A builder of service and research robots needs a five-finger robot hand, right-handed, for the end of a robot arm. Its robots work indoors with things made for people: bottles, handles, tools, small parts. The hand must therefore be close to an adult's in size and proportion, wrap round a handle, pinch a small part between the thumb and one or two fingers, and turn its thumb out to the side.

It works in dry rooms beside people. A grip must hold when the current fails. Someone standing next to the hand must be able to stop all its movement at the hand itself, without the load falling and without anything moving when the stop is released.

The arm ends in a plate to ISO 9409-1-40-4-M6: four M6 threads on a 40 mm circle and a 25 mm centring bore. One cable with a four-pin M8 plug brings 24 V and RS485.

The maker is a small robotics firm. It has its own assembly and electronics bench, and local suppliers for casting, sheet metal, machining, moulding, printing, springs, gears, surface treatment and circuit boards, besides the usual catalogues.

| Target or limit | Value |
|---|---|
| Yearly volume | 200 |
| Joints | 16: three in each finger, four in the thumb |
| Payload in a wrap grasp | 3 kg |
| Force at a fingertip | 10 N |
| Force at the thumb's tip | 15 N |
| Finger from straight to fully bent, empty | 1 s at most |
| Wrist face to middle fingertip | 270 mm at most |
| Width across the palm, without thumb and cable | 105 mm at most |
| Mass with its wrist mounting | 650 g |
| Supply | 24 V, 77 W at peak |

**Design reasoning**

**What the grip asks of a knuckle**

A straight finger is the hard case. Its joints must curl together, so a force at the tip works on all three. For the longest finger, with 44.5 and 28 mm between pivots and the load 20 mm past the last, the effective lever is about 177 mm. Ten newtons then ask for 1.8 N m at the knuckle.

The payload is easier. Three kilograms shared by four fingers is 7.4 N each, on the middle segment. Over an effective 75 mm that is 0.55 N m.

**Sixteen joints, six drives**

A motor in every joint would give full freedom. But a 12 mm gear motor is 30 mm long before it has an output stage, and a standard middle segment is 26 mm from pivot to pivot. It would also put the mass at the fingertips. I use one drive per finger, one for the thumb's bend and one for its swing, and couple the other ten joints.

Tendons could do the coupling, but they stretch, pull only one way and need retensioning. Two crossed flat links per digit do it rigidly. On a standard finger the link pins start the middle joint at 1.35 times the knuckle's rate. The links are 3 mm stainless, laser-cut and reamed, on 2.5 mm hardened dowels.

Every pin has play. A torsion spring on each end pivot opens the digit, and so keeps the play on the side that a grip loads.

**Four drives abreast in the palm**

The finger drives lie side by side under the deck of an aluminium frame. Each case is 14.6 mm at its widest. The inner two lie in lanes of 18.2 mm between ribs of 2.8 mm, the outer two outside the ribs. That gives the 21 mm knuckle pitch and keeps the palm within its width.

A ball screw would waste less power, but it runs backward under load and would need a brake. A plain M4 x 0.7 screw has a lead angle of 3.6° against a friction angle near 8°, so it holds without current. A bronze push rod is its nut.

At 0.92 A the motor and its 25:1 head give 0.14 N m, which the screw turns into 390 N, or 300 N if friction rises from 0.12 to 0.17. The crank's arm is 6.4 mm with the finger straight, so the knuckle gets 2.5 N m, or 1.9 N m at the higher friction. With the knuckle at 90° the arm is 4.3 mm and the torque 1.7 N m.

The rod travels 10.9 mm at 14 mm/s: 0.78 s for 90°. Two thrust bearings, rated 1,590 N static, take the screw's load. The motor drives through a tang and slot, so no thrust reaches its output shaft.

**A thumb that carries its own drive**

The palm has no fifth lane, so the thumb's drive lies in its thick base segment and pushes against the carrier at the root. With the thumb straight the effective lever is about 274 mm, and a 35:1 head would leave only 14 N at the tip, or 11 N at the higher friction. Two stages of 7:1 make 49:1 and give 760 N, or 590 N, on an arm of 7.5 mm. Less 0.4 N for the spring, the straight tip gets 20 N, or 590 x 7.5/274 - 0.4 = 15.7 N. In a pinch the lever is shorter and the tip gets about 29 N, or 22 N. The price is speed: the thumb's 40° take about 0.75 s instead of 0.54 s. The first link is kinked to pass under the drive.

**Swinging the thumb and keeping it there**

Spur gears would need a brake. A one-start worm with a lead angle of 4.8° holds by itself while friction stays above 0.08. An N20 motor at 300 rpm and a 20-tooth wheel swing the thumb at 90°/s, from facing the middle finger to 90° out. The drive gives about 1 N m. The thumb and carrier weigh some 160 g; even if all of that sat 100 mm out, it would need only 0.16 N m. The shaft is non-magnetic 316, because a magnet on its end tells an encoder the angle.

**Where the forces close**

In a squeeze each rod pulls its knuckle toward its rear eye. One milled 7075 frame joins the two, so 4 x 390 N stays inside it. The knuckle blocks are 7075 too. Each butts on the frame with a step and is held by two countersunk M2 screws.

An oval flange, 4.5 mm thick, bolts to the arm. The frame's feet slide in beside its tongue, and two M4 screws draw them to its lugs.

**Made two hundred times**

Dies for castings would serve few parts, so the segments, frame, carrier and bracket are milled. That asks for inside corners a cutter can make and hollows open to one side. Lead screws, rods and pivot screws are turned. The shells are printed PA12, with a 1.6 mm wall round the palm; webs in the palm pass a grasp's load to the frame's ribs. The twelve ribbed NBR pads are the exception: they need moulds, of six forms.

Motors, slide potentiometers, bearings, lined bushes, dowels, worm wheel, stop button and wrist socket are bought.

**Leads and the stop**

One board lies on the frame under the back. Each drive's lead plugs into its edge. The thumb's lead is gripped in a rubber sleeve on the carrier and in a clip on the frame; the loop between is 93 mm, and a full swing takes about 75.

The stop is a latching, normally closed button in the gate circuit of the motors' supply, so it works without the controller. The screws and worm then keep the grip. Releasing it moves nothing, because only a restart command from the arm sets the latch again.

**Putting it together and getting back in**

The swing drive goes on the frame first, then each finger with its drive. A pin from each side holds two drives' eyes under a set screw, and is pushed out again from a 10 mm gap in the beam. Board, palm housing, thumb and back follow. The back comes off with four screws from the palm side, which opens every plug on the board.

**Check against the brief**

The model that follows has no hand release yet. The release must be in before it goes to the makers.

- Volume, 200: met by the choice of processes; not costed.
- Joints, 16: met.
- Adult size: met in the fingers and across the palm, like a large man's, 99.7 mm from middle knuckle to tip and 91 mm across the palm. Palm and thumb hold drives and are longer than his: 222 mm from the wrist collar to the middle fingertip, and 147 mm from the thumb's base pivot to its tip. I ask the buyer whether that is close enough. Thumb out to the side: met, 90°. Wrap and pinch: posed in the model; contact with a part has yet to be worked out.
- Payload, 3 kg: met by calculation, 0.55 N m against at least 1.3 N m; to be tested.
- Fingertip, 10 N: met by calculation at the lower friction, 14 N at the long finger when straight. The 11 N at the higher friction leaves out the pins' own, which must be worked out; if it falls short, the head needs a higher ratio. To be tested.
- Thumb tip, 15 N: met by calculation in a pinch (29 N, or 22 N at the higher friction) and, at the lower friction, with the thumb straight (20 N). Its 15.7 N at the higher is as open as the finger's 11 N; to be tested. The sums take the 49:1 head to be as long and to lose as much as the fingers' 25:1 head. Its supplier has to confirm both, and a torque rating of at least 0.27 N m (0.14 x 49/25).
- Closing time: met by calculation, 0.78 s at the motor's unloaded speed.
- Length: met, 243.5 mm.
- Width: met, 94.5 mm over button and socket.
- Mass: missed. The estimate is 749 g against 650 g; the four fingers without their drives are about 160 g of it. Making them a third lighter would save only 53 g, so I ask the buyer: can the arm carry 749 g and what the hand release adds?
- Supply: five stalled motors at 0.92 A in 15.3 Ω take 65 W and the swing motor 6 W, so 77 W leaves about 6 W for electronics and losses. Motors that still turn at that current take up to 22 W each, so all drives together could pass 77 W. The controller therefore holds the drives' total to 71 W, which slows a squeeze with all of them: 71 + 6 = 77 W, if the board needs no more than that 6 W, which isn't shown yet.
- Arm plate and cable: met, with four holes on a 40 mm circle, a 24.98 mm spigot and a four-pin M8 socket.
- Grip without current: met by design for the screws (3.6° against 8°). For the worm it isn't shown under vibration, and a brake may be needed; to be tested.
- The stop: open. A MOSFET that fails short defeats it, so a second must go in series; to be tested.
- Dry rooms: met. The joints are open, and nothing is sealed.

These weak spots stay open. There is no overload clutch: a knock of 43 N on the straight thumb's tip, or 58 N on the middle fingertip, brings a thrust bearing to its static rating. A hard sideways knock can damage the worm drive. I ask the buyer what knocks the hand must survive; harder ones need a clutch. The sharp corner at the foot of the frame's inner rail is estimated at 280 MPa with a bent fingertip fully loaded, about the yield of 6061-T6. The frame is therefore of 7075-T6, which yields near 500 MPa: a static margin of 500/280 = 1.8. Repeated squeezes could still crack it, so it needs a radius and a fatigue sum before the frame is made. That corner is still the first thing to load-test. A grip cannot be released by hand when power is gone. Someone may be caught in it, so every drive needs a release that a free hand can work from outside without tools: missed. Where it fits beside the drives, and how it lets go under full load yet stays shut in a knock, has to be worked out.

design.py (build123d, millimetres) builds the pieces and their assembly, and ends with product, the parts list, where each made piece names the folder of its shop programs. Its other words: bodies: what moves as one, the first standing still; joins: how the copies of a body hold; joints: a tree, each at 0 in the pose drawn; loops: pins that close a linkage; couples: gears, screws, belts and cables; springs: their two ends; cables: drawn only; order: each copy with the way it comes from, and how far; show: about six seconds of the product at work; stands: false if it is held, hung or bolted down; mounted: what a wall, door or bench holds; part_of: the larger machine; yearly: how many are made in a year; spec: the ratings, loads, sizes and flows of such a product; drives: what moves each axis; tools: tool points with their payload. Part 1 of 4:

FILE: design.py
"""Five-finger robot hand, right: 16 joints, five linear drives and a worm-driven thumb swing."""

import cmath
import functools
import math
from bisect import bisect
from itertools import accumulate

from build123d import *


# Hand coordinates: X from the wrist rim to the fingertips, Y toward the thumb, Z out of the back.
# Each limb has its origin on its pivot, x along it and z toward its back; points of side outlines are (x, z).
WRIST_HEIGHT = 87.4
HAND = Pos(0, 0, WRIST_HEIGHT) * Rot(0, 0, 180)

# ---- Joints, common to fingers and thumb
PIVOT_D, BUSH_D, BUSH_LONG, TIP_BUSH_LONG, PIN_D = 3, 4.5, 3, 2, 2.5
SHANK_D, DRIVER_SLOT = PIVOT_D - 0.02, (0.5, 0.9)
PIVOT_SEAT, PIVOT_THREAD, PIVOT_RELIEF = 1.5, (2, 0.25), (1.6, 0.9)  # in a finger's far cheek: the full shank's reamed seat, and beyond it a smaller thread
PIVOT_BOSS_D, SHANK_LEAD_IN, REAMER_ROOM = 4.6, 0.15, (2.9, 0.5)  # a low boss makes each far cheek as thick as the knuckle's, and the drill goes past the seat
RUN, PRESS, SLIP = 0.03, 0.02, 0.02  # play of a pin in a link, its interference in a segment, and the play of the pins that are drawn to change a drive
PIN_HOLE, PIVOT_HOLE = PIN_D - PRESS, PIVOT_D - PRESS
SIDE_PLAY, CUTTER_R, LEAD_IN = 0.1, 1.5, 0.2
BUSH_PROUD = 0.15  # the bushes take a joint's side thrust, so that no aluminium rubs
TONGUE_W, TONGUE_R, LUG_R = 10, 3.2, 2.4
FORK_PLAY = BUSH_PROUD + 0.05
FORK_W = TONGUE_W + 2 * FORK_PLAY
LINK_T, LINK_SLOT, LINK_EYE_R, LINK_WAIST = 3, 3.3, 2.5, 3
# A torsion spring on each end pivot opens its digit, and so holds every pin and the nut on the side that a grip loads
# Flat wire, wound on edge, stores twice what round wire would in this room. Finger: 0.35 N mm a degree, 26 to 58 N mm on 0.053 mm3; thumb: 0.51, 39 to 70 N mm on 0.064 mm3.
# That lifts the digit, and bends the wire by 1090 MPa at the end of the range (1190 inside the coil).
FINGER_SPRING, THUMB_SPRING = (0.5, 11, 74), (0.6, 9, 76)  # the wire's thickness along the coil, coils, degrees of preload when straight
WIRE_DEEP, COIL_R, SPRING_LEG, FRONT_LEG_Y, SPRING_SLEEVE = 0.8, 3.1, 7, 2.75, (3.2, 5, 5)
SPRING_ROOM, LEG_HOLE = (6.5, -4.3, 4.3, 3.8), (1.1, 7.5)  # in the tip: width, lower and upper wall and floor of the coil's pocket; diameter and end of the leg's hole
LEG_HOLE_AT = ((SPRING_ROOM[0] - LEG_HOLE[0]) / 2, COIL_R - 0.04)

# ---- Fingers
KNUCKLE_PITCH = 21
SHORT, STANDARD, LONG = (38.5, 23.5), (42, 26), (44.5, 28)  # first and middle segment, pivot to pivot
FINGERS = {  # knuckle X, knuckle Y, lengths, bend of the knuckle as drawn
    "index": (141, 1.5 * KNUCKLE_PITCH, STANDARD, 0),
    "middle": (143.5, 0.5 * KNUCKLE_PITCH, LONG, 13.5),
    "ring": (139, -0.5 * KNUCKLE_PITCH, STANDARD, 15),
    "little": (139.5, -1.5 * KNUCKLE_PITCH, SHORT, 17),
}
KNUCKLE_RANGE = 90
BLOCK_PIN, MIDDLE_PIN = (5.6, 5.8), (3.1, -6.55)  # first link: on the knuckle block, on the middle segment
FIRST_PIN, TIP_PIN = (4.9, 2.7), (1.6, -6)  # second link: on the first segment, on the fingertip
CRANK_PIN = (4.4, -6.5)
ROOT_W, MIDDLE_W, END_W = 17, 15.6, 15
ROOT_TOP, MIDDLE_TOP, END_TOP, FINGER_BELLY = 10, 8.8, 6.6, -8.6
CROWN_R, SHOULDER_R, BELLY_R = 20, 4.8, 4.2
MIDDLE_SEAM, END_SEAM, END_LEAN, SEAM = 7.2, 2.8, 1.7, 0.2  # the backs of two segments part this far ahead of their pivot
CHEEK_R = 3
FIRST_ROOF, MIDDLE_ROOF, SLOT_ROOF = 6.2, 4.4, 4.8  # the last is where the second link enters a middle segment
PAD_LONG, PAD_W, PAD_BEHIND, PAD_DEEP, PAD_PROUD = 20, 16.3, 9.8, 0.9, 0.25  # pad of the first segment; it ends behind the middle joint
PAD_BACKING, PAD_BACKING_TOP = (7, 17.5), -6
RIB_PITCH, RIB_W, RIB_HIGH = 1.6, 1, 0.7
TIP_ROWS = [  # x, half width, belly, back, fullness below, fullness above, widest line
    (0.8, 7.5, -8.6, END_TOP + 0.1, 3.3, 2.9, -1), (9, 7.4, -10.6, 5.3, 3.4, 2.7, -2.6), (16, 7.1, -11.3, 3.7, 3, 2.5, -4),
    (21, 6.4, -10.9, 1.9, 2.6, 2.3, -4.9), (24.4, 5, -9.8, -0.4, 2.3, 2.1, -5.5), (26.3, 3.1, -8.3, -2.8, 2.1, 2, -5.7), (27.2, 0.7, -6.3, -5.3, 2, 2, -5.8)]
TIP_PAD_EDGE = [(9.6, -13), (10.6, -8.1), (30, -4.7)]
TIP_RIBS = (11.2, 9, 0.4)  # first rib, count, height at the sides
NAIL_EDGE, NAIL_DEEP = [(10.6, 7), (19, -1.6, 7), (30, -4.4)], 0.7  # the nail is sunk inside a bevelled rim
TIP_POCKET, POCKET_HALF = (12, 22, -0.8), 3.4  # from, to, floor: it lightens the tip and locates its pad

# ---- Knuckle block
NOSE_R, NOSE_SLOT_END, NOSE_SLOT_R, BLOCK_SHOULDER, BLOCK_BEVEL = 2.7, -0.6, 0.8, -1.6, 1.8
BLOCK_TOP = BLOCK_PIN[1] + NOSE_R
BLOCK_TAIL_W, BLOCK_STEP, BLOCK_TAIL, BLOCK_SCREWS = 12.6, -5.5, -18, (-8.6, -14.6)
BLOCK_TAIL_TOP = 9.5  # the tail bears the finger's moment, so it rises gently to this height under the back shell

# ---- Thumb
SWING_AT, SWING_PITCH = (44.3, 27.3, -6.2), 12
SWING_POSE, SWING_RANGE, OVERRUN = 14.5, (-13, 90), 2  # at 0 the thumb faces the index, at -12 the middle finger; metal stops lie just past the range
THUMB_PIVOT, THUMB_SLOPE = (-5.5, -32.7), 42  # base pivot on the carrier, and how steeply the base leaves it as drawn
THUMB_POSE, THUMB_RANGE = 18.5, 40
THUMB_BASE_LONG, THUMB_MIDDLE_LONG = 78.5, 37.3
CARRIER_PIN = (3.2, 7.3)  # from the base pivot, thumb straight; the thumb meets its extension stop before rod and wiper reach their ends
THUMB_MIDDLE_PIN, THUMB_BASE_PIN, THUMB_TIP_PIN = (3.3, -5.8), (5.3, 5.8), (3.8, -6.3)
THUMB_BASE_ROWS = [
    (-26, 14.2, -26, 15, 3.6, 3, 0), (4, 14.2, -26, 15, 3.6, 3, 0), (12, 14.2, -24, 15, 3.4, 3, 0), (18, 14.2, -19.4, 15, 3.2, 3, 0),
    (25, 14.2, -15.2, 15, 3.2, 3, 0), (38, 14.1, -15.4, 15, 3.4, 2.9, 0), (52, 13.5, -14.6, 14.4, 3.4, 2.8, 0), (64, 12.5, -11.8, 13.2, 3.1, 2.8, 0),
    (77, 10.2, -9.4, 9.6, 2.7, 2.6, 0)]
THUMB_BASE_FRONT = [(67.5, -14), (69.5, -10, 3), (75, -2.6, 4), (75, 14)]
CUFF_EDGE = [(27.5, -22.6), (12, -16.3, 20), (-7.5, -0.5, 13), (1.5, 19)]
CUFF_REAR, CUFF_FRONT, CUFF_PROUD, CUFF_ROOM = (-17.6, -26), (28, -24.3), 0.3, 19.6  # its top edge, in the carrier's coordinates
CUFF_SWEEP, CUFF_SWEEP_END = (-1.3, 14.6, 8, 23.2, 7.4), 9.6  # the worm's housing passes the closed thumb in this ring about the swing axis, up to this y; the rim clears it
THUMB_BASE_PAD_EDGE = [(22.5, -24), (28.5, -3.6, 10), (69.5, -1.8, 2), (65, -16)]
THUMB_BASE_RIBS = (27, 23)
THUMB_ROOM_HALF, THUMB_ROOM_END, THUMB_ROOM_FLOOR, THUMB_MOUTH = 10.9, 67.5, -4.5, 17.5
THUMB_LEDGE, THUMB_EYE_ROOM = (52, 9.4, -1), 4.1  # a ledge backs the pad's recess: from x, y at the room's end, top; the pocket's length past the drive's pin
THUMB_DRIVE_Y, THUMB_DRIVE_EYE, THUMB_LINK_Y, THUMB_LINK_FLOOR = 3.3, (69.7, 3.8), -3, -8.5
THUMB_LINK_KINK, THUMB_LINK_DEEP, THUMB_LINK_HEEL, THUMB_LINK_CREST = (21.6, -7.8), 9.6, (4.1, -3.9), (55.6, 0.4)  # its deepest place; where its edges pass the carrier and the drive
THUMB_DRIVE_PIN_LONG, CARRIER_PIN_LONG = 14, 20  # the drive's two pins slip in from the far side, and the lid keeps them there
KEEPER_Y, KEEPER_R, LID_SLANT = 9.4, 1.9, 0.5  # floor and radius of the notch for the lid's tab; the lid goes on at this slope
THUMB_LID_SEAT, THUMB_LID_SCREWS = 6.5, [(22, -7.4), (54, -7.4)]
LID_RELIEF = (60, 67.2, 4, 15.1)  # inside the lid, over the drive's rear rim: x, x, z of its axis, diameter
LID_COUNTERBORE_D, LID_BOSS_R = 4.5, 3.25  # for ISO 4762 M2 heads, after DIN 974
THUMB_TONGUE_W, THUMB_PIVOT_HEAD, THUMB_PIVOT_END = 14, 4, -13.2  # the base pivot screws in from the far side
THUMB_MIDDLE_SECTIONS = [(-4, 19.6, 6.8, -10.6), (41, 17.4, 6, -8.8)]  # x, width, back, belly
THUMB_MIDDLE_PAD_EDGE = [(13.3, -13), (12, -7, 4), (6.6, -1.6, 1), (32.6, -0.8, 1), (27.5, -7, 4), (26.3, -13)]
THUMB_MIDDLE_RIBS = (13.6, 8)
THUMB_TIP_ROWS = [
    (0, 8.6, -9, 6, 3, 3.4, 0), (8, 8.6, -8.4, 7.4, 2.7, 3.2, 0.3), (13, 8.4, -7.6, 8.4, 2.4, 2.9, 0.8), (21, 7.6, -5.8, 7.4, 2.2, 2.5, 1.2),
    (26.6, 6, -3.8, 5.8, 2.1, 2.1, 1.4), (30, 3.8, -1.6, 4, 2, 2, 1.3), (31.5, 0.8, 0.6, 1.8, 2, 2, 1.2)]
THUMB_TIP_PAD_EDGE = [(11.4, -11), (12.4, -0.8, 7), (25, 2, 20), (34, 2.2)]
THUMB_TIP_RIBS, THUMB_NAIL_EDGE = (13.2, 11), [(10.4, 11), (17.6, 4.2, 7), (34, 2.8)]
THUMB_TIP_POCKET = (15, 25, 4.6)
THUMB_TIP_LEAN = 8  # backward, with the thumb straight

# ---- Thumb carrier and swing drive: x along the swing axis, z up with the thumb facing the index
FOOT_FRONT, FOOT_REAR, FOOT_TOP, FOOT_HOLLOW_R, CARRIER_EARS_W, EAR_ROOT_R = 14.4, -9.1, -16.2, 22.8, 18, 1.6
CABLE_GROOVE, CABLE_LEAN, CABLE_SLEEVE = (-2, -9.1, -23), -33, (1.5, 3, 9)  # open to the carrier's inner side: middle, lean; bore, diameter and length of its bush
HUB, HUB_R, STOP_LUG, COVER_SCREW_Z, COVER_SCREW_SEAT = (-8, -1.2), 5.5, (2.7, 9), -9, -2.5
HUB_MIDDLE, CROSS_PIN_LONG = sum(HUB) / 2, 10  # both cross pins lie along y in through holes, and are punched out with the thumb swung in
SHAFT_D, SHAFT_HEAD, SHAFT_NOSE, CLIP = 6, (7.4, 2.2), 2.4, (4, 9, 0.7)  # E-clip DIN 6799 4: groove, outside, thickness
MODULE, WHEEL_TEETH, WORM_D, BACKLASH = 0.8, 20, 9.6, 0.04
WORM_X, WORM_Z, WORM_LEAD = 6.5, -(MODULE * WHEEL_TEETH + WORM_D) / 2, math.pi * MODULE
WORM_HELIX, WORM_TILT = math.degrees(math.atan(MODULE / WORM_D)), 20  # the gearbox is turned about the swing axis, so that its motor rises into the palm
BARREL, BARREL_R, BARREL_FLOOR, SUPPORT_FACE, SUPPORT_THREAD = (-15, 9.7), 7.4, -12, 6.7, (13, 0.5)  # the worm's housing, along y
SUPPORT_HOLES, SUPPORT_HOLE = [(4.5, 0), (-4.5, 0)], (1.5, 1.8)  # for a pin spanner
WORM_FLOAT, WORM_BUSH_FLANGE = 0.03, 0.5
WORM_ENDS = (BARREL_FLOOR + WORM_BUSH_FLANGE + WORM_FLOAT / 2, SUPPORT_FACE - WORM_BUSH_FLANGE - WORM_FLOAT / 2)
WORM_HUB, WORM_THREAD, WORM_NECK_D = (9, -7.8), (-4.6, 4.6), 7.2
WORM_CHAMFER = (WORM_D - WORM_NECK_D) / 2 + MODULE  # 45 degrees from neck to tip, so that the thread runs out blunt at both ends
WORM_BORE_END, WORM_JOURNAL_END, SWING_MOTOR_SHAFT = -4, 9.2, 10
WHEEL_W, WHEEL_D, WHEEL_HUB_D, WHEEL_PIN_X, WORM_PHASE = 6, 18, 11.5, 1.8, -WHEEL_TEETH * (SWING_POSE + WORM_TILT)
WHEEL_ROOM_R, HOOD_RIM, HOOD_WALL = 9.4, -3.5, 1.1
BRACKET_BACK, BRACKET_PLATE, BRACKET_HIGH, BRACKET_ARMS = -17.5, -14.5, (-11, 2.8), [(-11.4, -8.2), (11, 14.2)]
SWING_BEARING_D, SWING_BEARING_W, BEARING_FLANGE = 12, 4, (13.6, 0.8)  # ball bearing MF126, one in each arm
SHAFT_SPAN = (BRACKET_ARMS[0][0] - BEARING_FLANGE[1], BRACKET_ARMS[1][1] + BEARING_FLANGE[1])
BRACKET_SCREWS, BRACKET_DOWELS = [(-3.8, -0.6), (6.6, -0.6)], [(-9.8, -0.6), (1.4, -0.6)]
DOWEL_SEAT = PIN_D + RUN  # the dowels are pressed into the bracket, and slip into the frame
SWING_MOTOR_SCREWS = [(WORM_X, WORM_Z + 4.5), (WORM_X, WORM_Z - 4.5)]
ENCODER_SEAT, ENCODER_SCREWS, ENCODER_T, ENCODER_PLUG = -16.5, [(-12, 3.4), (-12, -3.4)], 1, (-6, 3, 90)
ENCODER_ROOM = (9.6, 2)  # in the palm's wall, round the board's nose: diameter, length
ROOT_COVER = [(-16, 8), (-11.5, 17.8, 9), (4, 18.2, 60), (20, 16.2, 6), (20, 8)]  # along the swing axis, radius
ROOT_COVER_WALL, ROOT_COVER_GAP, COVER_PEG_Z = 1.2, 0.6, -4.8
ROOT_COVER_FROM, ROOT_COVER_TO = -57, 56  # degrees from the carrier's y

# ---- Linear drive: x from its rear eye toward the rod
EYE_W, EYE_R, PLUG, PLUG_THREAD = 4, 2.8, (3.2, 7.2), (13, 0.5)
MOTOR_D, MOTOR_TAIL, MOTOR_NOSE, MOTOR_FACE, PLUG_FLOOR = 12, (10, 4.9), (9.8, 0.4), 35.2, 4.5
MOTOR_RIM = MOTOR_FACE - MOTOR_NOSE[1]
BEARING_BORE, BEARING_D, BEARING_W, WASHER_T = 6, 12, 4.5, 1.3  # thrust ball bearing F6-12M, 1590 N static, one on each side of the screw's collar
COLLAR, SHIM = (8.6, 1.2), (10, 11.9, 0.5)  # the shim bears on the gearhead's steel rim, and is picked to leave no end play with the plug's eye level
JOURNAL_D = BEARING_BORE - 0.02
BEARINGS_AT = (MOTOR_RIM + SHIM[2], MOTOR_RIM + SHIM[2] + BEARING_W + COLLAR[1])
BEARINGS_END, JOURNAL_END = BEARINGS_AT[1] + BEARING_W, BEARINGS_AT[1] + WASHER_T
SCREW_D, SCREW_LEAD, SCREW_TIP, SCREW_RELIEF, TANG = 4, 0.7, 59.3, (3.1, 1.1), (1.5, 2.6)
THREAD_FROM = JOURNAL_END + SCREW_RELIEF[1]
CASE_END, GUIDE_D, SENSOR_FLAT = 62.3, 7, 4.2
CASE_OUTSIDE = [(14.6, 9.7), (13.6, 46), (9.4, CASE_END)]  # diameter, to x
ROD_LONG, ROD_LAND, ROD_D, ROD_SHOULDER, ROD_GROOVE = 22.4, 11, 6, 2.9, (4.5, 1.1, 5.8)
ROD_NOSE = (5.8, 2.4)  # drawn right in, it enters the bore of the front bearing
ROD_HOLE, ROD_TAPPED = 18.8, 17.7  # the screw is in by 4.3 to 15.7, so its full thread stays over three pitches short of the tap's tip
ROD_EXTRA = FINGERS["middle"][0] - FINGERS["index"][0]  # the middle finger's rod is so much longer
SENSOR_FROM, SENSOR_LEAD, WIPER_SLOT = 46.3, 52, (47.3, 61.4, 1.6)
LEAD_HOLE_D, LEAD_HOLE_Z = 2, -3.9
LEAD_HOLES = [(0, LEAD_HOLE_Z), (0, -LEAD_HOLE_Z)]  # the plug's eye comes level either way up, and the lead takes the lower hole
EYE_X, EYE_Z, EYE_PIN_LONG = {1: 68.5, -1: 66.5}, -5.2, 36  # two drives share a pin in the frame's beam, on the thumb's side and on the other
EYE_GAP, EYE_SCREW_Y, EYE_SCREW_TOP = 10, 35.8, 1  # each pin slips in a through hole under a set screw, and is pushed out from a gap in the beam's middle

# ---- Frame, flange and boards
DECK_LOW, DECK_TOP, FRAME_LOW, BEAM_LOW, FRAME_HALF, RIB_T = 2.8, 5.8, -5.4, -8.2, 38, 2.8
FLANGE_T, FOOT_LONG, FOOT_SPAN, LUG_W, LUG_HIGH, FLANGE_TONGUE = 4.5, 11, (8, 27.5), 8, 7, (6, 3)
FOOT_SCREWS = [(FLANGE_T + FOOT_LONG / 2, way * (FOOT_SPAN[1] - LUG_W / 2)) for way in (1, -1)]
SPINE, MOTOR_NOTCH = (4.5, 11.8), (45, -2.2)
BEAM_REAR, INDEX_CORNER = 60.6, 64.8
RIB_SWELL, WINDOW_TAPER = (6.3, 26, 10), 107  # width of the outer ribs at the shell screws, and their runs behind and ahead; the deck's windows narrow from this X
RIB_NOSE = [(131, FRAME_LOW), (140, 2)]  # the ribs keep their full depth under the knuckle blocks, and run out with no inside corner
TAIL_RELIEF = (56, 64, -19, -10, 2)  # under the solder tails of the supply socket: X, X, Y, Y, depth
BLOCK_RAILS = (126, 1.2, 39.5)  # they guide each knuckle block in, and its two countersunk screws centre it: from X, height, half width of the frame there
SHELL_POSTS = [(120.5, KNUCKLE_PITCH), (120.5, -KNUCKLE_PITCH), (37, 0.2), (44, -KNUCKLE_PITCH)]
PALM_POSTS = [(30, 5), (58.5, -24.5)]  # they hold the palm housing while the back is open
POST_D, POST_FLOOR, INSERT_D, INSERT_LONG = 6.6, 1.2, 3, 4
BOARD_SCREWS = [(x, y) for x in (69.5, 108) for y in (KNUCKLE_PITCH, -KNUCKLE_PITCH)]
BOARD_T, SPACER_HIGH = 1.2, 2
BOARD_OUTLINE = [(49, -27, 2), (113, -27, 2), (113, 27, 2), (65.5, 27, 2), (65.5, 7, 2), (49, 7, 2)]
BOARD_PLUGS = {  # where each lead plugs in: X, Y of the socket's mouth, and the way that it faces in degrees
    "index": (98, 26.5, 90), "middle": (112.5, 11.2, 0), "ring": (112.5, -11.2, 0), "little": (98, -26.5, -90), "thumb": (49.5, -4.4, 180),
    "swing": (49.5, 3.1, 180), "encoder": (60.5, 6.5, 90), "button": (87, 26.5, 90), "supply": (49.5, -14.5, 180)}
CLIP_AT, CLIP_REACH, CLIP_W, CLIP_T = (36.5, BOARD_PLUGS["thumb"][1] - 0.3), 3.7, 4.4, 0.7  # P-clip of the thumb's lead: its loop, from there to its screw, width, wall
CLIP_SCREW, CLIP_Z = (CLIP_AT[0], CLIP_AT[1] - CLIP_REACH), DECK_TOP + CLIP_T + CABLE_SLEEVE[0] / 2
TAPPED = {"board": 4.5, "palm": 6.5, "bracket": 9, "dowel": 4, "lid": 5.4, "encoder": 4.2}  # depths of blind holes
MOUNT_Z, MOUNT_PCD, MOUNT_HOLE_D, MOUNT_DOWEL_D, PILOT, PILOT_HOLLOW = 1.2, 40, 6.6, 6, (24.98, 3), (19, 5.5)  # wrist face to ISO 9409-1-40-4-M6
COLLAR_SCREWS = [(30.4, -7.6), (-30.4, -7.6)]
SOCKET_AT, SOCKET_FACE, SOCKET_PANEL, POD_D = (32, -12.2), -36.6, 2, 14.4  # on the little finger's side of the heel

# ---- Shells
WALL, SHELL_SEAM, LIP_LOW = 1.6, 0.3, 6.3
PALM_ROWS = [  # x, half width, palm, back, fullness below, fullness above, widest line, offset of the middle
    (16, 36, -20.6, 22.4, 2.8, 2.8, 1, 0), (22, 36, -20.6, 22.4, 2.8, 2.8, 1, 0), (40, 37.6, -23, 22.6, 3, 2.95, 0, 0),
    (56, 40, -23.8, 22.6, 3.1, 3.1, -1, 0.2), (72, 42.2, -19.5, 22.6, 3.5, 3.25, -1, 0.2), (90, 44.3, -16.8, 22, 3.7, 3.4, -0.5, 0.4),
    (110, 45.6, -16.6, 19.9, 3.7, 3.8, 0, 0.8), (126, 45.2, -15.8, 17, 4, 4.1, 0, 0.7), (137, 44.2, -12, 13.2, 4.4, 4.4, -0.5, 0.5),
    (143, 43.6, -10.5, 11.8, 4.4, 4.6, -0.5, 0.4)]
VALLEYS = [(21, 15.5), (0, -1), (-21, -16.5)]  # between the tendon ridges: Y at the knuckles, Y where they fade
VALLEY_FROM, VALLEY_DEEPEST, VALLEY_DEEP, VALLEY_HALF = 86, 120, 2.6, 4.5
COLLAR_ROWS = [(0, 37.1, -23.3, 26.3, 2.8, 2.8, 1.5, 0), (9, 36.4, -21.6, 24, 2.8, 2.8, 1.2, 0), (17.9, 36, -20.6, 22.5, 2.8, 2.8, 1, 0)]
RING_FROM, PALM_FROM = 18, 21.7
SIDE_SEAM_X, SIDE_SEAM_Z = 100, -4
BACK_EDGE = [(100, -52), (100, -42.5, 7), (72, -38.5, 60), (42, -31.5, 12), (32, -21, 14), (28.8, 3, 60), (32.5, 31.5, 11), (70, 37.2, 80), (100, 41.4, 7), (100, 52)]
FRONT_EDGE = [(137.6, 52), (138, 42, 6), (139.2, 33, 15), (138.2, 22, 8), (141.8, 11, 9), (137.2, -1, 8), (137.2, -21), (137.4, -33, 20), (135.2, -52)]
BUTTON_AT, BUTTON_FACE, BUTTON_D, BUTTON_SEAT, BUTTON_TRAVEL = (112.2, 0.4), 48, 9, 44, 0.5
BUTTON_BOSS = [(5.9, 0), (7.1, -1.4, 3), (12, -4.6)]  # radius, height: a cone that blends into the shell
DOT_AT, DOT_D = (68, 0), 3
PALM_PAD_EDGE, PALM_PAD_T = [(66.5, -30), (66.5, -9.6, 2), (112, -11, 60), (122, -11.6, 4), (128, -22)], 0.8
PALM_RIBS, PALM_RIB_PITCH, PALM_RIB_HALF = [(81, 3), (96.5, 8)], 3.4, 41.5  # first rib and count of each group
PALM_WEBS = [(76, KNUCKLE_PITCH), (73, 0), (73, -KNUCKLE_PITCH)]  # from X, at Y: they pass a grasp's load to the frame's ribs
DRIVE_TROUGH = (92, 116, -6.9, 14.2)  # in the palm's wall, where the two outer drives dip: X, X, Z of its axis, diameter
THUMB_GAP, THUMB_GAP_TOP = (74, 8), -13  # the palm is open this far forward and inward for the thumb's cuff


# ---------------------------------------------------------------- sketches and sculpted bodies


def outline(points):
    """A face from corners (u, v), or (u, v, r) where the corner is rounded."""
    corners, runs = [Vector(p[0], p[1]) for p in points], []
    for k, p in enumerate(points):
        here = corners[k]
        if len(p) == 2:
            runs.append((here, None, here))
            continue
        a, b = (corners[k - 1] - here).normalized(), (corners[(k + 1) % len(points)] - here).normalized()
        half = math.acos(a.dot(b)) / 2
        back = p[2] / math.tan(half)
        runs.append((here + a * back, here + (a + b).normalized() * (p[2] / math.sin(half) - p[2]), here + b * back))
    edges = []
    for run, following in zip(runs, runs[1:] + runs[:1]):
        if run[1] is not None:
            edges.append(Edge.make_three_point_arc(*run))
        if (following[0] - run[2]).length > 1e-6:
            edges.append(Edge.make_line(run[2], following[0]))
    return Face(Wire(edges))


def lobes(circles):
    """A face whose edge runs counter-clockwise round circles (u, v, r); r < 0 is a hollow, 0 a corner."""
    tangents, edges = [], []
    for (u, v, r), (u2, v2, r2) in zip(circles, circles[1:] + circles[:1]):
        step = complex(u2 - u, v2 - v)
        out = step / abs(step) * cmath.exp(-1j * math.acos((r - r2) / abs(step)))
        tangents.append((complex(u, v) + r * out, complex(u2, v2) + r2 * out))
    for (u, v, r), (_, arrive), (leave, onward) in zip(circles, tangents[-1:] + tangents, tangents):
        if r:
            centre, way = complex(u, v), math.copysign(1, r)
            turn = (way * cmath.phase((leave - centre) / (arrive - centre))) % math.tau
            middle = centre + (arrive - centre) * cmath.exp(0.5j * way * turn)
            edges.append(Edge.make_three_point_arc(*((p.real, p.imag) for p in (arrive, middle, leave))))
        edges.append(Edge.make_line((leave.real, leave.imag), (onward.real, onward.imag)))
    return Face(Wire(edges))


def box(u0, u1, v0, v1, r=0):
    return outline([(u, v, r) if r else (u, v) for u, v in ((u0, v0), (u1, v0), (u1, v1), (u0, v1))])


def discs(points, d):
    return [Face(Wire([Edge.make_circle(d / 2, Plane((u, v, 0)))])) for u, v in points]


def hexagon(key):
    return outline([side_point(cmath.rect(key / 3**0.5, k * math.pi / 3)) for k in range(6)])


def on_plane(plane, sketch):
    return [plane * face for face in (sketch if isinstance(sketch, list) else [sketch])]


def along_x(sketch, x0, x1, mode=Mode.ADD):
    """Extrudes a sketch drawn in (y, z)."""
    return extrude(on_plane(Plane.YZ.offset(x0), sketch), x1 - x0, dir=(1, 0, 0), mode=mode)


def along_y(sketch, y0, y1, mode=Mode.ADD):
    """Extrudes a sketch drawn in (x, z)."""
    return extrude(on_plane(Plane.XZ.offset(-y0), sketch), y1 - y0, dir=(0, 1, 0), mode=mode)


def along_z(sketch, z0, z1, mode=Mode.ADD):
    """Extrudes a sketch drawn in (x, y)."""
    return extrude(on_plane(Plane.XY.offset(z0), sketch), z1 - z0, dir=(0, 0, 1), mode=mode)


def across(sketch, width=120, mode=Mode.ADD):
    """Extrudes a side outline to both sides."""
    return along_y(sketch, -width / 2, width / 2, mode)


def turned(profile, axis=Axis.X, mode=Mode.ADD):
    """Revolves a half section given as (place along the axis, diameter)."""
    plane = Plane((0, 0, 0), x_dir=axis.direction, z_dir=(0, 0, 1) if axis != Axis.Z else (0, 1, 0))
    return revolve(plane * outline([(a, d / 2) for a, d in profile]), axis, mode=mode)


def steps(start, sizes, taper=0):
    """A stepped contour from (diameter, to) pairs; each step down slopes over taper."""
    contour = []
    for k, (d, end) in enumerate(sizes):
        contour += [(start + taper * (k > 0), d), (end, d)]
        start = end
    return contour


def lead_ins(points, d, y, way):
    """Chamfers the mouths of cross holes on the face at y, which looks along way."""
    for x, z in points:
        add(Solid.make_cone(d / 2, d / 2 + LEAD_IN + 0.3, LEAD_IN + 0.3, Plane((x, y - way * LEAD_IN, z), z_dir=(0, way, 0))), mode=Mode.SUBTRACT)


def countersinks(points, d, plane, deep):
    """Clearance holes for ISO 10642 screws of diameter d, from a plane inward."""
    with Locations(plane), Locations(*points):
        CounterSinkHole(0.55 * d, 1.13 * d, deep, counter_sink_angle=90)


def limb_section(x, width, back, belly, shoulder=SHOULDER_R, corner=BELLY_R):
    """Across a finger: flat sides, a crowned back and a rounded belly."""
    half, centre = width / 2, back - CROWN_R
    lean = math.asin((half - shoulder) / (CROWN_R - shoulder))
    side = centre + (CROWN_R - shoulder) * math.cos(lean)
    steep = math.pi / 4 + lean / 2
    right = [(half - corner, belly), (half - corner + corner / 2**0.5, belly + corner - corner / 2**0.5), (half, belly + corner), (half, side),
             (half - shoulder + shoulder * math.sin(steep), side + shoulder * math.cos(steep)), (CROWN_R * math.sin(lean), centre + CROWN_R * math.cos(lean))]
    p = [(x, y, z) for y, z in [*right, (0, back), *((-y, z) for y, z in reversed(right))]]
    arc, line = Edge.make_three_point_arc, Edge.make_line
    return Face(Wire([arc(*p[0:3]), line(p[2], p[3]), arc(*p[3:6]), arc(*p[5:8]), arc(*p[7:10]), line(p[9], p[10]), arc(*p[10:13]), line(p[12], p[0])]))


def even(rows, count):
    """Rows at even steps, on curves that pass through the given ones and never overshoot them."""
    steps = [math.hypot(b[0] - a[0], max(abs(v - u) for u, v in zip(a[1:4], b[1:4]))) for a, b in zip(rows, rows[1:])]
    rates = [[(v - u) / h for u, v in zip(a, b)] for a, b, h in zip(rows, rows[1:], steps)]
    slopes = [rates[0], *([2 * p * q / (p + q) if p * q > 0 else 0 for p, q in zip(a, b)] for a, b in zip(rates, rates[1:])), rates[-1]]
    starts, out = [0, *accumulate(steps)], []
    for s in (i * starts[-1] / (count - 1) for i in range(count)):
        k = min(bisect(starts, s), len(steps)) - 1
        t, h = (s - starts[k]) / steps[k], steps[k]
        out.append([(1 + 2 * t) * (1 - t) ** 2 * a + t * (1 - t) ** 2 * h * p + t * t * (3 - 2 * t) * b + t * t * (t - 1) * h * q
                    for a, b, p, q in zip(rows[k], rows[k + 1], slopes[k], slopes[k + 1])])
    return out


def oval(x, half, low, high, full_low, full_high, mid, middle=0, inset=0, relief=None, spans=14):
    """A full oval across X, in two halves; relief(x, y) sinks the upper one."""
    edges = []
    for rise, power, sink, count in ((high - inset - mid, full_high, relief, 44 if relief else spans), (low + inset - mid, full_low, None, spans)):
        turns = [k * math.pi / 600 for k in range(601)]
        fine = [Vector(x, middle + (half - inset) * math.copysign(abs(math.cos(t)) ** (2 / power), math.cos(t)),
                       mid + rise * (math.sin(t) ** (2 / power) if 0 < k < 600 else 0)) for k, t in enumerate(turns)]
        run = [0, *accumulate((b - a).length for a, b in zip(fine, fine[1:]))]
        spots = [(bisect(run, s := run[-1] * k / count) - 1, s) for k in range(1, count)]
        points = [fine[i] + (fine[i + 1] - fine[i]) * ((s - run[i]) / (run[i + 1] - run[i])) for i, s in spots]
        points = [fine[0], *(p - Vector(0, 0, sink(x, p.Y)) if sink else p for p in points), fine[-1]]
        ways = [Vector(0, 0, way * math.copysign(run[-1] / count, rise)) for way in (1, -1)]
        edges.append(Edge.make_spline(points, ways, parameters=list(range(count + 1)), scale=False))
    return Wire(edges)


def sculpt(rows, inset=0, count=18, **how):
    """A smooth solid along X through rows; inset gives the same body so much thinner all round."""
    return Solid.make_loft([oval(*row, inset=inset, **how) for row in even(rows, count)])


def row_at(rows, x):
    """The section of a sculpted body at x."""
    return [x, *min(even(rows, 400), key=lambda row: abs(row[0] - x))[1:]]


def grip_ribs(rows, stations, inset=0, wide=RIB_W, high=RIB_HIGH, side=-0.5):
    """Ribs across the belly of a sculpted body; side is how far they stand out at its widest line."""
    ribs = []
    for x in stations:
        _, half, low, top, *rest = row_at(rows, x + wide / 2)
        rib = oval(x, half + side, low - high, top - 2.5 * high, *rest, inset=inset)
        ribs.append(Solid.extrude(Face(rib), (wide, 0, 0)))
    return ribs


def under(edge, floor=-40):
    """The side outline of everything below an edge."""
    return outline([*edge, (edge[-1][0], floor), (edge[0][0], floor)])


def pad_on(skin, edge, seat=None):
    """What a pad's edge cuts from its outer skin, less the seat that it is bonded to."""
    with BuildPart() as pad:
        add(skin)
        across(under(edge), mode=Mode.INTERSECT)
        if seat:
            add(seat, mode=Mode.SUBTRACT)
    return pad.part


# ---------------------------------------------------------------- linkages


def bent(point, degrees):
    """A side point (x, z) after its limb has bent toward the palm."""
    return complex(*point) * cmath.exp(-1j * math.radians(degrees))


def link_length(length, fixed_pin, driven_pin):
    return round(abs(length + complex(*driven_pin) - complex(*fixed_pin)), 2)


def follow(length, fixed_pin, driven_pin, bend):
    """Crossed four-bar: how far the next joint bends, and the slope of the link, when a segment bends."""
    start, arm = bent(fixed_pin, -bend) - length, complex(*driven_pin)
    link = link_length(length, fixed_pin, driven_pin)
    spread = math.acos((abs(start) ** 2 + abs(arm) ** 2 - link**2) / (2 * abs(start) * abs(arm)))
    end = start / abs(start) * abs(arm) * cmath.exp(-1j * math.copysign(spread, arm.imag))
    return -math.degrees(cmath.phase(end / arm)), -math.degrees(cmath.phase(end - start))


def at(point, bend=0, y=0):
    return Pos(point[0], y, point[1]) * Rot(0, bend, 0)


def side_point(z):
    return z.real, z.imag


def flat_link(length):
    with BuildPart() as link:
        waist = LINK_EYE_R + 0.8, LINK_WAIST / 2 + 1.5
        extrude(lobes([(0, 0, LINK_EYE_R), (waist[0], -waist[1], -1.5), (length - waist[0], -waist[1], -1.5), (length, 0, LINK_EYE_R),
                       (length - waist[0], waist[1], -1.5), (waist[0], waist[1], -1.5)]), LINK_T, dir=(0, 0, 1))
        with Locations((0, 0), (length, 0)):
            Hole((PIN_D + RUN) / 2)
    return link.part


def coil_link(length, aside=0.8):
    """A second link: toward the tip its waist lies to one side, clear of the spring's coil"""
    neck, hollow = LINK_EYE_R + 0.8, LINK_WAIST / 2 + 1.5
    with BuildPart() as link:
        extrude(lobes([(0, 0, LINK_EYE_R), (neck, -hollow, -1.5), (length, 0, LINK_EYE_R), (length - neck - 0.5, hollow - aside, -1.5), (neck, hollow, -1.5)]), LINK_T, dir=(0, 0, 1))
        with Locations((0, 0), (length, 0)):
            Hole((PIN_D + RUN) / 2)
    return link.part


# ---------------------------------------------------------------- fingers


def pivot_boss(x):
    along_y(discs([(x, 0)], PIVOT_BOSS_D), -ROOT_W / 2, -FORK_W / 2)


def pivot_holes(x, width):
    """The cross hole of a pivot screw: reamed in line through the near cheek and into the far one, and tapped beyond."""
    along_y(discs([(x, 0)], PIVOT_D), -FORK_W / 2 - PIVOT_SEAT, width, Mode.SUBTRACT)
    along_y(discs([(x, 0)], REAMER_ROOM[0]), -FORK_W / 2 - PIVOT_SEAT - REAMER_ROOM[1], 0, Mode.SUBTRACT)
    across(discs([(x, 0)], PIVOT_THREAD[0]), mode=Mode.SUBTRACT)
    lead_ins([(x, 0)], PIVOT_D, width / 2, 1)


def tongue_holes(pin, width=TONGUE_W, pivot=(0, 0)):
    """Seats for two bushes, and the hole of a link pin."""
    for point, d in ((pivot, BUSH_D), (pin, PIN_HOLE)):
        across(discs([point], d), mode=Mode.SUBTRACT)
        for way in (1, -1):
            lead_ins([point], d, way * width / 2, way)


def make_knuckle_block():
    with BuildPart() as block:
        underside = BLOCK_PIN[1] - NOSE_R + 0.15
        across(lobes([(*BLOCK_PIN, NOSE_R), (BLOCK_SHOULDER, BLOCK_TOP, 0), (BLOCK_SHOULDER, underside, 0)]), ROOT_W)
        across(outline([(BLOCK_SHOULDER, BLOCK_TOP), (BLOCK_STEP, BLOCK_TAIL_TOP), (BLOCK_TAIL, BLOCK_TAIL_TOP), (BLOCK_TAIL, DECK_TOP), (BLOCK_STEP, DECK_TOP),
                        (BLOCK_STEP, underside), (BLOCK_SHOULDER, underside)]), BLOCK_TAIL_W)
        bevel = [(BLOCK_SHOULDER, ROOT_W / 2), (BLOCK_SHOULDER - BLOCK_BEVEL, BLOCK_TAIL_W / 2)]
        along_z(outline([*bevel, *((x, -y) for x, y in reversed(bevel))]), underside, BLOCK_TOP)
        across(lobes([(0, 0, TONGUE_R), (TONGUE_R, DECK_TOP, 0), (BLOCK_STEP, DECK_TOP, 0), (BLOCK_STEP, 1.5, 0)]), TONGUE_W)
        along_z(box(NOSE_SLOT_END, 12, -LINK_SLOT / 2, LINK_SLOT / 2, NOSE_SLOT_R), 2.6, 12, Mode.SUBTRACT)
        along_z(box(-9, 12, -LINK_SLOT / 2, LINK_SLOT / 2), -5, 2.6, Mode.SUBTRACT)
        across(discs([(0, 0)], BUSH_D) + discs([BLOCK_PIN], PIN_HOLE), mode=Mode.SUBTRACT)
        for way in (1, -1):
            lead_ins([(0, 0)], BUSH_D, way * TONGUE_W / 2, way)
            lead_ins([BLOCK_PIN], PIN_HOLE, way * ROOT_W / 2, way)
        countersinks([(x, 0) for x in BLOCK_SCREWS], 2, Plane.XY.offset(BLOCK_TAIL_TOP), 4)
    return block.part


def finger_pad_edge(x=0):
    return [(x + 2, -12), (x + 1, -5, 3), (x - 0.6, -0.4, 1), (x + PAD_LONG + 0.6, -1.6, 1), (x + PAD_LONG - 1.4, -6, 3), (x + PAD_LONG - 2, -12)]


def finger_pad_seat():
    section = limb_section(-5, PAD_W - 2 * PAD_DEEP, ROOT_TOP, FINGER_BELLY + PAD_DEEP, corner=BELLY_R - PAD_DEEP)
    return Solid.extrude(section, (60, 0, 0))


def first_segment(length):
    end, pad = length + MIDDLE_SEAM, length - PAD_BEHIND - PAD_LONG
    with BuildPart() as recess:
        across(under(finger_pad_edge(pad)))
        add(finger_pad_seat(), mode=Mode.SUBTRACT)
    with BuildPart() as segment:
        loft([limb_section(-CHEEK_R - 1, ROOT_W, ROOT_TOP + 0.3, FINGER_BELLY), limb_section(end, MIDDLE_W, MIDDLE_TOP, FINGER_BELLY)], ruled=True)
        across(lobes([(0, 0, CHEEK_R), (11, -6.2, 0), (15, -9, 0), (length - 11.6, -9, 0), (length - 5.5, -5.2, 0), (end - 3.6, 0.6, 3.6), (end, 12, 0),
                      (BLOCK_PIN[0] + 3.3, 12, 0), (BLOCK_PIN[0], CHEEK_R + 3.1, -3.1)]), mode=Mode.INTERSECT)
        across(lobes([(*CRANK_PIN, LUG_R), (12, -7.8, 0), (12, -2, 0), (CRANK_PIN[0] - LUG_R, -2, 0)]), TONGUE_W)  # crank
        along_z(box(-8, CRANK_PIN[0] - LUG_R, -FORK_W / 2, FORK_W / 2), -3.2, 12, Mode.SUBTRACT)
        along_z(box(-8, CRANK_PIN[0] - LUG_R, -FORK_W / 2, FORK_W / 2, CUTTER_R), -12, 0, Mode.SUBTRACT)
        along_z(box(-8, 4.6, -FORK_W / 2, FORK_W / 2, CUTTER_R), -3.2, 12, Mode.SUBTRACT)
        along_z(box(0, 17, -LINK_SLOT / 2, LINK_SLOT / 2, CUTTER_R), -12, FIRST_ROOF + 1.2, Mode.SUBTRACT)
        along_z(box(11.5, length - 8, -FORK_W / 2, FORK_W / 2, 3), -12, FIRST_ROOF + 0.9, Mode.SUBTRACT)
        along_z(box(14.5, end + 4, -FORK_W / 2, FORK_W / 2, 3), -12, FIRST_ROOF, Mode.SUBTRACT)
        add(recess.part, mode=Mode.SUBTRACT)
        pivot_boss(length)
        pivot_holes(0, ROOT_W)
        pivot_holes(length, MIDDLE_W)
        across(discs([(length + FIRST_PIN[0], FIRST_PIN[1])], PIN_HOLE), mode=Mode.SUBTRACT)
        across(discs([CRANK_PIN], PIN_HOLE), mode=Mode.SUBTRACT)
        lead_ins([(length + FIRST_PIN[0], FIRST_PIN[1])], PIN_HOLE, MIDDLE_W / 2, 1)
    return segment.part


def middle_segment(length):
    start, end = MIDDLE_SEAM + SEAM, length + END_SEAM
    with BuildPart() as segment:
        loft([limb_section(start, MIDDLE_W, MIDDLE_TOP, FINGER_BELLY), limb_section(end, END_W, END_TOP, FINGER_BELLY + 1.4)], ruled=True)
        # the cheeks are cut back to clear the closed fingertip
        across(lobes([(start, 12, 0), (start, -4.5, 0), (start + 4, -9, 0), (length - 12, -9, 0), (length, 0, END_SEAM), (end - END_LEAN * 12 / END_TOP, 12, 0)]), mode=Mode.INTERSECT)
        across(lobes([(0, 0, TONGUE_R), (*MIDDLE_PIN, LUG_R), (start + 2.2, -6.6, 0), (start + 2.2, 1, 0), (4.5, 2.4, -1.5)]), TONGUE_W)
        along_z(box(-8, start + 6, -LINK_SLOT / 2, LINK_SLOT / 2, CUTTER_R), -12, SLOT_ROOF, Mode.SUBTRACT)
        along_z(box(start + 4, end + 4, -FORK_W / 2, FORK_W / 2, 3), -12, MIDDLE_ROOF, Mode.SUBTRACT)
        tongue_holes(MIDDLE_PIN)
        pivot_boss(length)
        pivot_holes(length, END_W)
    return segment.part


def make_first_segment():
    return first_segment(STANDARD[0])


def make_long_first_segment():
    return first_segment(LONG[0])


def make_short_first_segment():
    return first_segment(SHORT[0])

def make_middle_segment():
    return middle_segment(STANDARD[1])


def make_long_middle_segment():
    return middle_segment(LONG[1])


def make_short_middle_segment():
    return middle_segment(SHORT[1])


def tip_pocket(pocket, play=0):
    return box(pocket[0] + play, pocket[1] - play, play - POCKET_HALF, POCKET_HALF - play, 3.1 - play)


def spring_room():
    """A pocket for the coil between the tongue's ears, and a hole for the front leg"""
    wide, low, high, floor = SPRING_ROOM
    along_x(box(-wide / 2, wide / 2, low, high, 1.3), -8, floor, Mode.SUBTRACT)
    along_x(discs([LEG_HOLE_AT], LEG_HOLE[0]), floor, LEG_HOLE[1], Mode.SUBTRACT)


def nail_recess(rows, edge):
    """The skin that a nail lacks above its edge; it thins toward the point."""
    with BuildPart() as recess:
        across(under(edge, 12))
        add(sculpt([(x - 0.25, half * (1 - NAIL_DEEP / 8), low, top - NAIL_DEEP * half / 7, *rest) for x, half, low, top, *rest in rows[1:]]), mode=Mode.SUBTRACT)
    return recess.part


def make_fingertip():
    start = END_SEAM + SEAM
    with BuildPart() as tip:
        add(sculpt(TIP_ROWS))
        add(nail_recess(TIP_ROWS, NAIL_EDGE), mode=Mode.SUBTRACT)
        across(under(TIP_PAD_EDGE), mode=Mode.SUBTRACT)
        across(outline([(start - END_LEAN * 12 / END_TOP, 12), (-2, 12), (-2, -13), (start + 8.4, -13), (start, 0.7)]), mode=Mode.SUBTRACT)
        across(lobes([(0, 0, TONGUE_R), (*TIP_PIN, LUG_R), (start + 4.4, -4.8, 0), (start + 4.4, 2, 0)]), TONGUE_W)
        along_z(box(-8, TIP_PIN[0] + 4, -LINK_SLOT / 2, LINK_SLOT / 2, CUTTER_R), -12, TONGUE_R + 0.3, Mode.SUBTRACT)
        along_z(tip_pocket(TIP_POCKET), -13, TIP_POCKET[2], Mode.SUBTRACT)
        spring_room()
        tongue_holes(TIP_PIN)
    return tip.part


def tip_pad_skin(rows, first_rib, ribs, side=-0.5):
    with BuildPart() as skin:
        add(sculpt([(x + PAD_PROUD, *rest) for x, *rest in rows], -PAD_PROUD))
        add(grip_ribs(rows, [first_rib + k * RIB_PITCH for k in range(ribs)], -PAD_PROUD, side=side))
    return skin.part


def make_fingertip_pad():
    with BuildPart() as pad:
        add(pad_on(tip_pad_skin(TIP_ROWS, *TIP_RIBS), TIP_PAD_EDGE))
        along_z(tip_pocket(TIP_POCKET, 0.2), -8.4, -5.2)
    return pad.part


def finger_pad_skin():
    width, belly = PAD_W + 2 * PAD_PROUD, FINGER_BELLY - PAD_PROUD
    with BuildPart() as skin:
        extrude(limb_section(-3, width, ROOT_TOP, belly), PAD_LONG + 6, dir=(1, 0, 0))
        extrude([limb_section(2.6 + k * RIB_PITCH, width - 0.6, ROOT_TOP - 1, belly - RIB_HIGH) for k in range(10)], RIB_W, dir=(1, 0, 0))
    return skin.part


def make_finger_pad():
    with BuildPart() as pad:
        add(pad_on(finger_pad_skin(), finger_pad_edge(), finger_pad_seat()))
        along_z(box(*PAD_BACKING, -FORK_W / 2 + 0.3, FORK_W / 2 - 0.3, 2.5), FINGER_BELLY + 0.6, PAD_BACKING_TOP)
    return pad.part


def driver_slot():
    wide, deep = DRIVER_SLOT
    along_z(box(-wide / 2, wide / 2, -3, 3), -deep, 0, Mode.SUBTRACT)


def pivot_ends(width):
    """Shoulder and tip of a pivot screw, along its z, in a finger of that width."""
    return -(width + FORK_W) / 2 - PIVOT_SEAT, -(width + ROOT_W) / 2


def pivot_screw(width):
    """Headless, along -z. Its full shank runs through both bushes and bears in both cheeks; the small thread only keeps it in."""
    (d, pitch), (neck, relief), (shoulder, tip) = PIVOT_THREAD, PIVOT_RELIEF, pivot_ends(width)
    with BuildPart() as screw:
        turned([(0, 0), (0, SHANK_D), (shoulder + SHANK_LEAD_IN, SHANK_D), (shoulder, SHANK_D - 2 * SHANK_LEAD_IN),
                *steps(shoulder, [(neck, shoulder - relief), (d, tip + pitch / 2)]), (tip, d - pitch), (tip, 0)], Axis.Z)
        driver_slot()
    return screw.part


def make_knuckle_screw():
    return pivot_screw(ROOT_W)


def make_middle_screw():
    return pivot_screw(MIDDLE_W)


def make_end_screw():
    return pivot_screw(END_W)


def make_first_link():
    return flat_link(link_length(STANDARD[0], BLOCK_PIN, MIDDLE_PIN))


def make_long_first_link():
    return flat_link(link_length(LONG[0], BLOCK_PIN, MIDDLE_PIN))


def make_short_first_link():
    return flat_link(link_length(SHORT[0], BLOCK_PIN, MIDDLE_PIN))


def make_second_link():
    return coil_link(link_length(STANDARD[1], FIRST_PIN, TIP_PIN))


def make_long_second_link():
    return coil_link(link_length(LONG[1], FIRST_PIN, TIP_PIN))


def make_short_second_link():
    return coil_link(link_length(SHORT[1], FIRST_PIN, TIP_PIN))


def end_bend(lengths, pins, bend):
    return follow(lengths[1], *pins[2:], follow(lengths[0], *pins[:2], bend)[0])[0]


def spring_path(spring, bend):
    """Rear leg, coil and front leg in the tip's coordinates, and the degrees wound. The rear leg's end bears on the middle segment's roof."""
    wire, coils, _ = spring
    lean = math.asin((MIDDLE_ROOF - WIRE_DEEP / 2) / math.hypot(SPRING_LEG, COIL_R)) - math.atan2(COIL_R, SPRING_LEG)
    start = lean - math.radians(bend)
    wound = 360 * coils - math.degrees(start)
    span = wire * wound / 360
    coil = Plane((0, FRONT_LEG_Y - span, 0), x_dir=(math.sin(start), 0, math.cos(start)), z_dir=(0, 1, 0)) * Edge.make_helix(wire, span, COIL_R)
    rear = Edge.make_line(coil @ 0 - Vector(math.cos(start), 0, -math.sin(start)) * SPRING_LEG, coil @ 0)
    return rear, coil, Edge.make_line(coil @ 1, coil @ 1 + Vector(SPRING_LEG, 0, 0)), wound


def torsion_spring(spring, bend):
    """Close wound, so its coil is drawn as a ring"""
    (rear, _, front, _), wire = spring_path(spring, bend), spring[0]
    with BuildPart() as part:
        revolve(box(COIL_R - 0.51 * WIRE_DEEP, COIL_R + 0.51 * WIRE_DEEP, (rear @ 0).Y - 0.51 * wire, FRONT_LEG_Y + 0.51 * wire), Axis.Y)
        for leg in (rear, front):
            extrude(on_plane(Plane(leg @ 0, x_dir=(0, 1, 0), z_dir=leg % 0), box(-wire / 2, wire / 2, -WIRE_DEEP / 2, WIRE_DEEP / 2)), SPRING_LEG)
    return part.part


FINGER_PINS = (BLOCK_PIN, MIDDLE_PIN, FIRST_PIN, TIP_PIN)
END_BENDS = {name: end_bend(lengths, FINGER_PINS, bend) for name, (_, _, lengths, bend) in FINGERS.items()}


def make_index_spring():
    """The four finger springs are alike when free; each is drawn as it sits."""
    return torsion_spring(FINGER_SPRING, END_BENDS["index"])


def make_middle_spring():
    return torsion_spring(FINGER_SPRING, END_BENDS["middle"])


def make_ring_spring():
    return torsion_spring(FINGER_SPRING, END_BENDS["ring"])


def make_little_spring():
    return torsion_spring(FINGER_SPRING, END_BENDS["little"])


# ---------------------------------------------------------------- thumb

SWING = Pos(SWING_AT) * Rot(0, -SWING_PITCH, 0)
CARRIER, GEARBOX = SWING * Rot(SWING_POSE, 0, 0), SWING * Rot(-WORM_TILT, 0, 0)
BASE_ON_CARRIER = at(THUMB_PIVOT, THUMB_SLOPE) * Rot(180, 0, 0)
DRIVE_PIN_IN_BASE = side_point(bent(CARRIER_PIN, -THUMB_POSE))
DRIVE_PIN_ON_CARRIER = tuple((BASE_ON_CARRIER * at(DRIVE_PIN_IN_BASE)).position)[::2]
THUMB_SIDE = THUMB_BASE_ROWS[0][1]
THUMB_TIP_CRANK = side_point(bent(THUMB_TIP_PIN, -THUMB_TIP_LEAN))
THUMB_LINK_PIN = (THUMB_BASE_LONG + THUMB_BASE_PIN[0], THUMB_BASE_PIN[1])
THUMB_LENGTHS, THUMB_PINS = (THUMB_BASE_LONG, THUMB_MIDDLE_LONG), (CARRIER_PIN, THUMB_MIDDLE_PIN, THUMB_BASE_PIN, THUMB_TIP_CRANK)
THUMB_END_BEND = end_bend(THUMB_LENGTHS, THUMB_PINS, THUMB_POSE) - THUMB_TIP_LEAN
GROOVE = Pos(CABLE_GROOVE) * Rot(0, CABLE_LEAN, 0)


def behind_cuff_edge(gap=0):
    return outline([*((x + gap, *rest) for x, *rest in CUFF_EDGE), (-40, CUFF_EDGE[-1][1]), (-40, -30), (CUFF_EDGE[0][0], -30)])


def thumb_lid_plan(gap=0):
    front = THUMB_BASE_FRONT[-1][0]
    return outline([(-30, gap - THUMB_ROOM_HALF), (36, gap - THUMB_ROOM_HALF, 100), (front, gap - 7.6), (front, 20), (-30, 20)])


def keeper(gap=0):
    """Side outline of the lid's tab over the drive's pin, and of its notch"""
    x, z = THUMB_DRIVE_EYE
    return lobes([(x + 0.2, z, KEEPER_R - gap), (x + 0.2 + 4 * LID_SLANT, z + 4, KEEPER_R - gap)])


def make_thumb_base():
    half, joint, lane = THUMB_ROOM_HALF, THUMB_BASE_LONG, (THUMB_LINK_Y - 1.8, THUMB_DRIVE_Y + EYE_W / 2 + SIDE_PLAY)
    web = (THUMB_LINK_Y + 1.8, THUMB_DRIVE_Y - EYE_W / 2 - SIDE_PLAY)  # between link and drive eye
    walls, (ledge_from, ledge_y, ledge_top) = [(-30, half), (-30, -half), (36, -half, 100), (THUMB_ROOM_END, -8.1, 3)], THUMB_LEDGE
    with BuildPart() as recess:
        across(under(THUMB_BASE_PAD_EDGE))
        add(sculpt(THUMB_BASE_ROWS, PAD_DEEP), mode=Mode.SUBTRACT)
    with BuildPart() as room:
        along_z(outline([*walls, (THUMB_ROOM_END, half, CUTTER_R)]), ledge_top, 20)
        along_z(outline([*walls, (THUMB_ROOM_END, ledge_y, CUTTER_R), (ledge_from, half)]), THUMB_ROOM_FLOOR, ledge_top)
        along_z(box(0, 49, -half + 1.2, half - 1.2, 3), THUMB_LINK_FLOOR - 0.7, 0)
        along_z(box(0, 57, -4.9, 6.5, 3), THUMB_LINK_FLOOR - 2.7, 0)
        along_z(box(0, 51, -4.9, 6.5, 3), THUMB_LINK_FLOOR - 3.9, 0)
        along_z([lobes([(x, y, 2.4), (x - 5, -half - 4, 0), (x + 5, -half - 4, 0)]) for x, y in THUMB_LID_SCREWS], -20, THUMB_LID_SEAT, Mode.SUBTRACT)
        along_z(box(-30, THUMB_MOUTH, -half, half, 3), -30, 0)
        along_z(box(50, THUMB_ROOM_END, *lane, CUTTER_R), THUMB_LINK_FLOOR, 20)
        along_z(box(50, THUMB_DRIVE_EYE[0] + 3.7, lane[0], web[0], CUTTER_R), THUMB_LINK_FLOOR, 20)
        along_z(box(50, THUMB_DRIVE_EYE[0] + THUMB_EYE_ROOM, web[1], lane[1], CUTTER_R), THUMB_ROOM_FLOOR, 20)
        along_z(box(THUMB_DRIVE_EYE[0] + 0.6, joint + 5, *lane, CUTTER_R), THUMB_LINK_FLOOR - 3, -2.9)
        along_z(thumb_lid_plan(), THUMB_LID_SEAT, 20)
    with BuildPart() as base:
        add(sculpt(THUMB_BASE_ROWS))
        across(behind_cuff_edge(), mode=Mode.SUBTRACT)
        across(outline([*THUMB_BASE_FRONT, (90, 14), (90, -14)]), mode=Mode.SUBTRACT)
        add(recess.part, mode=Mode.SUBTRACT)
        across(lobes([(joint, 0, TONGUE_R), (joint + 4.7, 1.3, -1.5), (*THUMB_LINK_PIN, LUG_R), (joint - 4.5, 6.2, 0), (joint - 4.5, -1, 0)]), THUMB_TONGUE_W)
        add(room.part, mode=Mode.SUBTRACT)
        along_z(box(joint - 2.8, 95, -LINK_SLOT / 2, LINK_SLOT / 2, CUTTER_R), -6, 20, Mode.SUBTRACT)
        tongue_holes(THUMB_LINK_PIN, THUMB_TONGUE_W, (joint, 0))
        along_y(discs([(0, 0)], PIVOT_D), THUMB_PIVOT_END, 0, Mode.SUBTRACT)
        along_y(discs([(0, 0)], THUMB_PIVOT_HEAD), 0, 20, Mode.SUBTRACT)
        along_y(discs([THUMB_DRIVE_EYE], PIVOT_D + SLIP), THUMB_LINK_Y, 20, Mode.SUBTRACT)  # its pin lies bare in the link's slot, where pliers take it
        along_y(keeper(), KEEPER_Y, 20, Mode.SUBTRACT)
        along_z(discs(THUMB_LID_SCREWS, 2), THUMB_LID_SEAT - TAPPED["lid"], 20, Mode.SUBTRACT)
    return base.part


def thumb_pivot_contour():
    head, end = THUMB_ROOM_HALF - THUMB_SIDE + 0.1, THUMB_PIVOT_END + 0.5 - THUMB_SIDE
    return [(0, THUMB_PIVOT_HEAD - 0.6), (-0.3, THUMB_PIVOT_HEAD), (head, THUMB_PIVOT_HEAD), (head, SHANK_D), (end + 0.2, SHANK_D), (end, SHANK_D - 0.4)]


def make_thumb_base_pivot():
    contour = thumb_pivot_contour()
    with BuildPart() as pivot:
        turned([(0, 0), *contour, (contour[-1][0], 0)], Axis.Z)
        driver_slot()
    return pivot.part
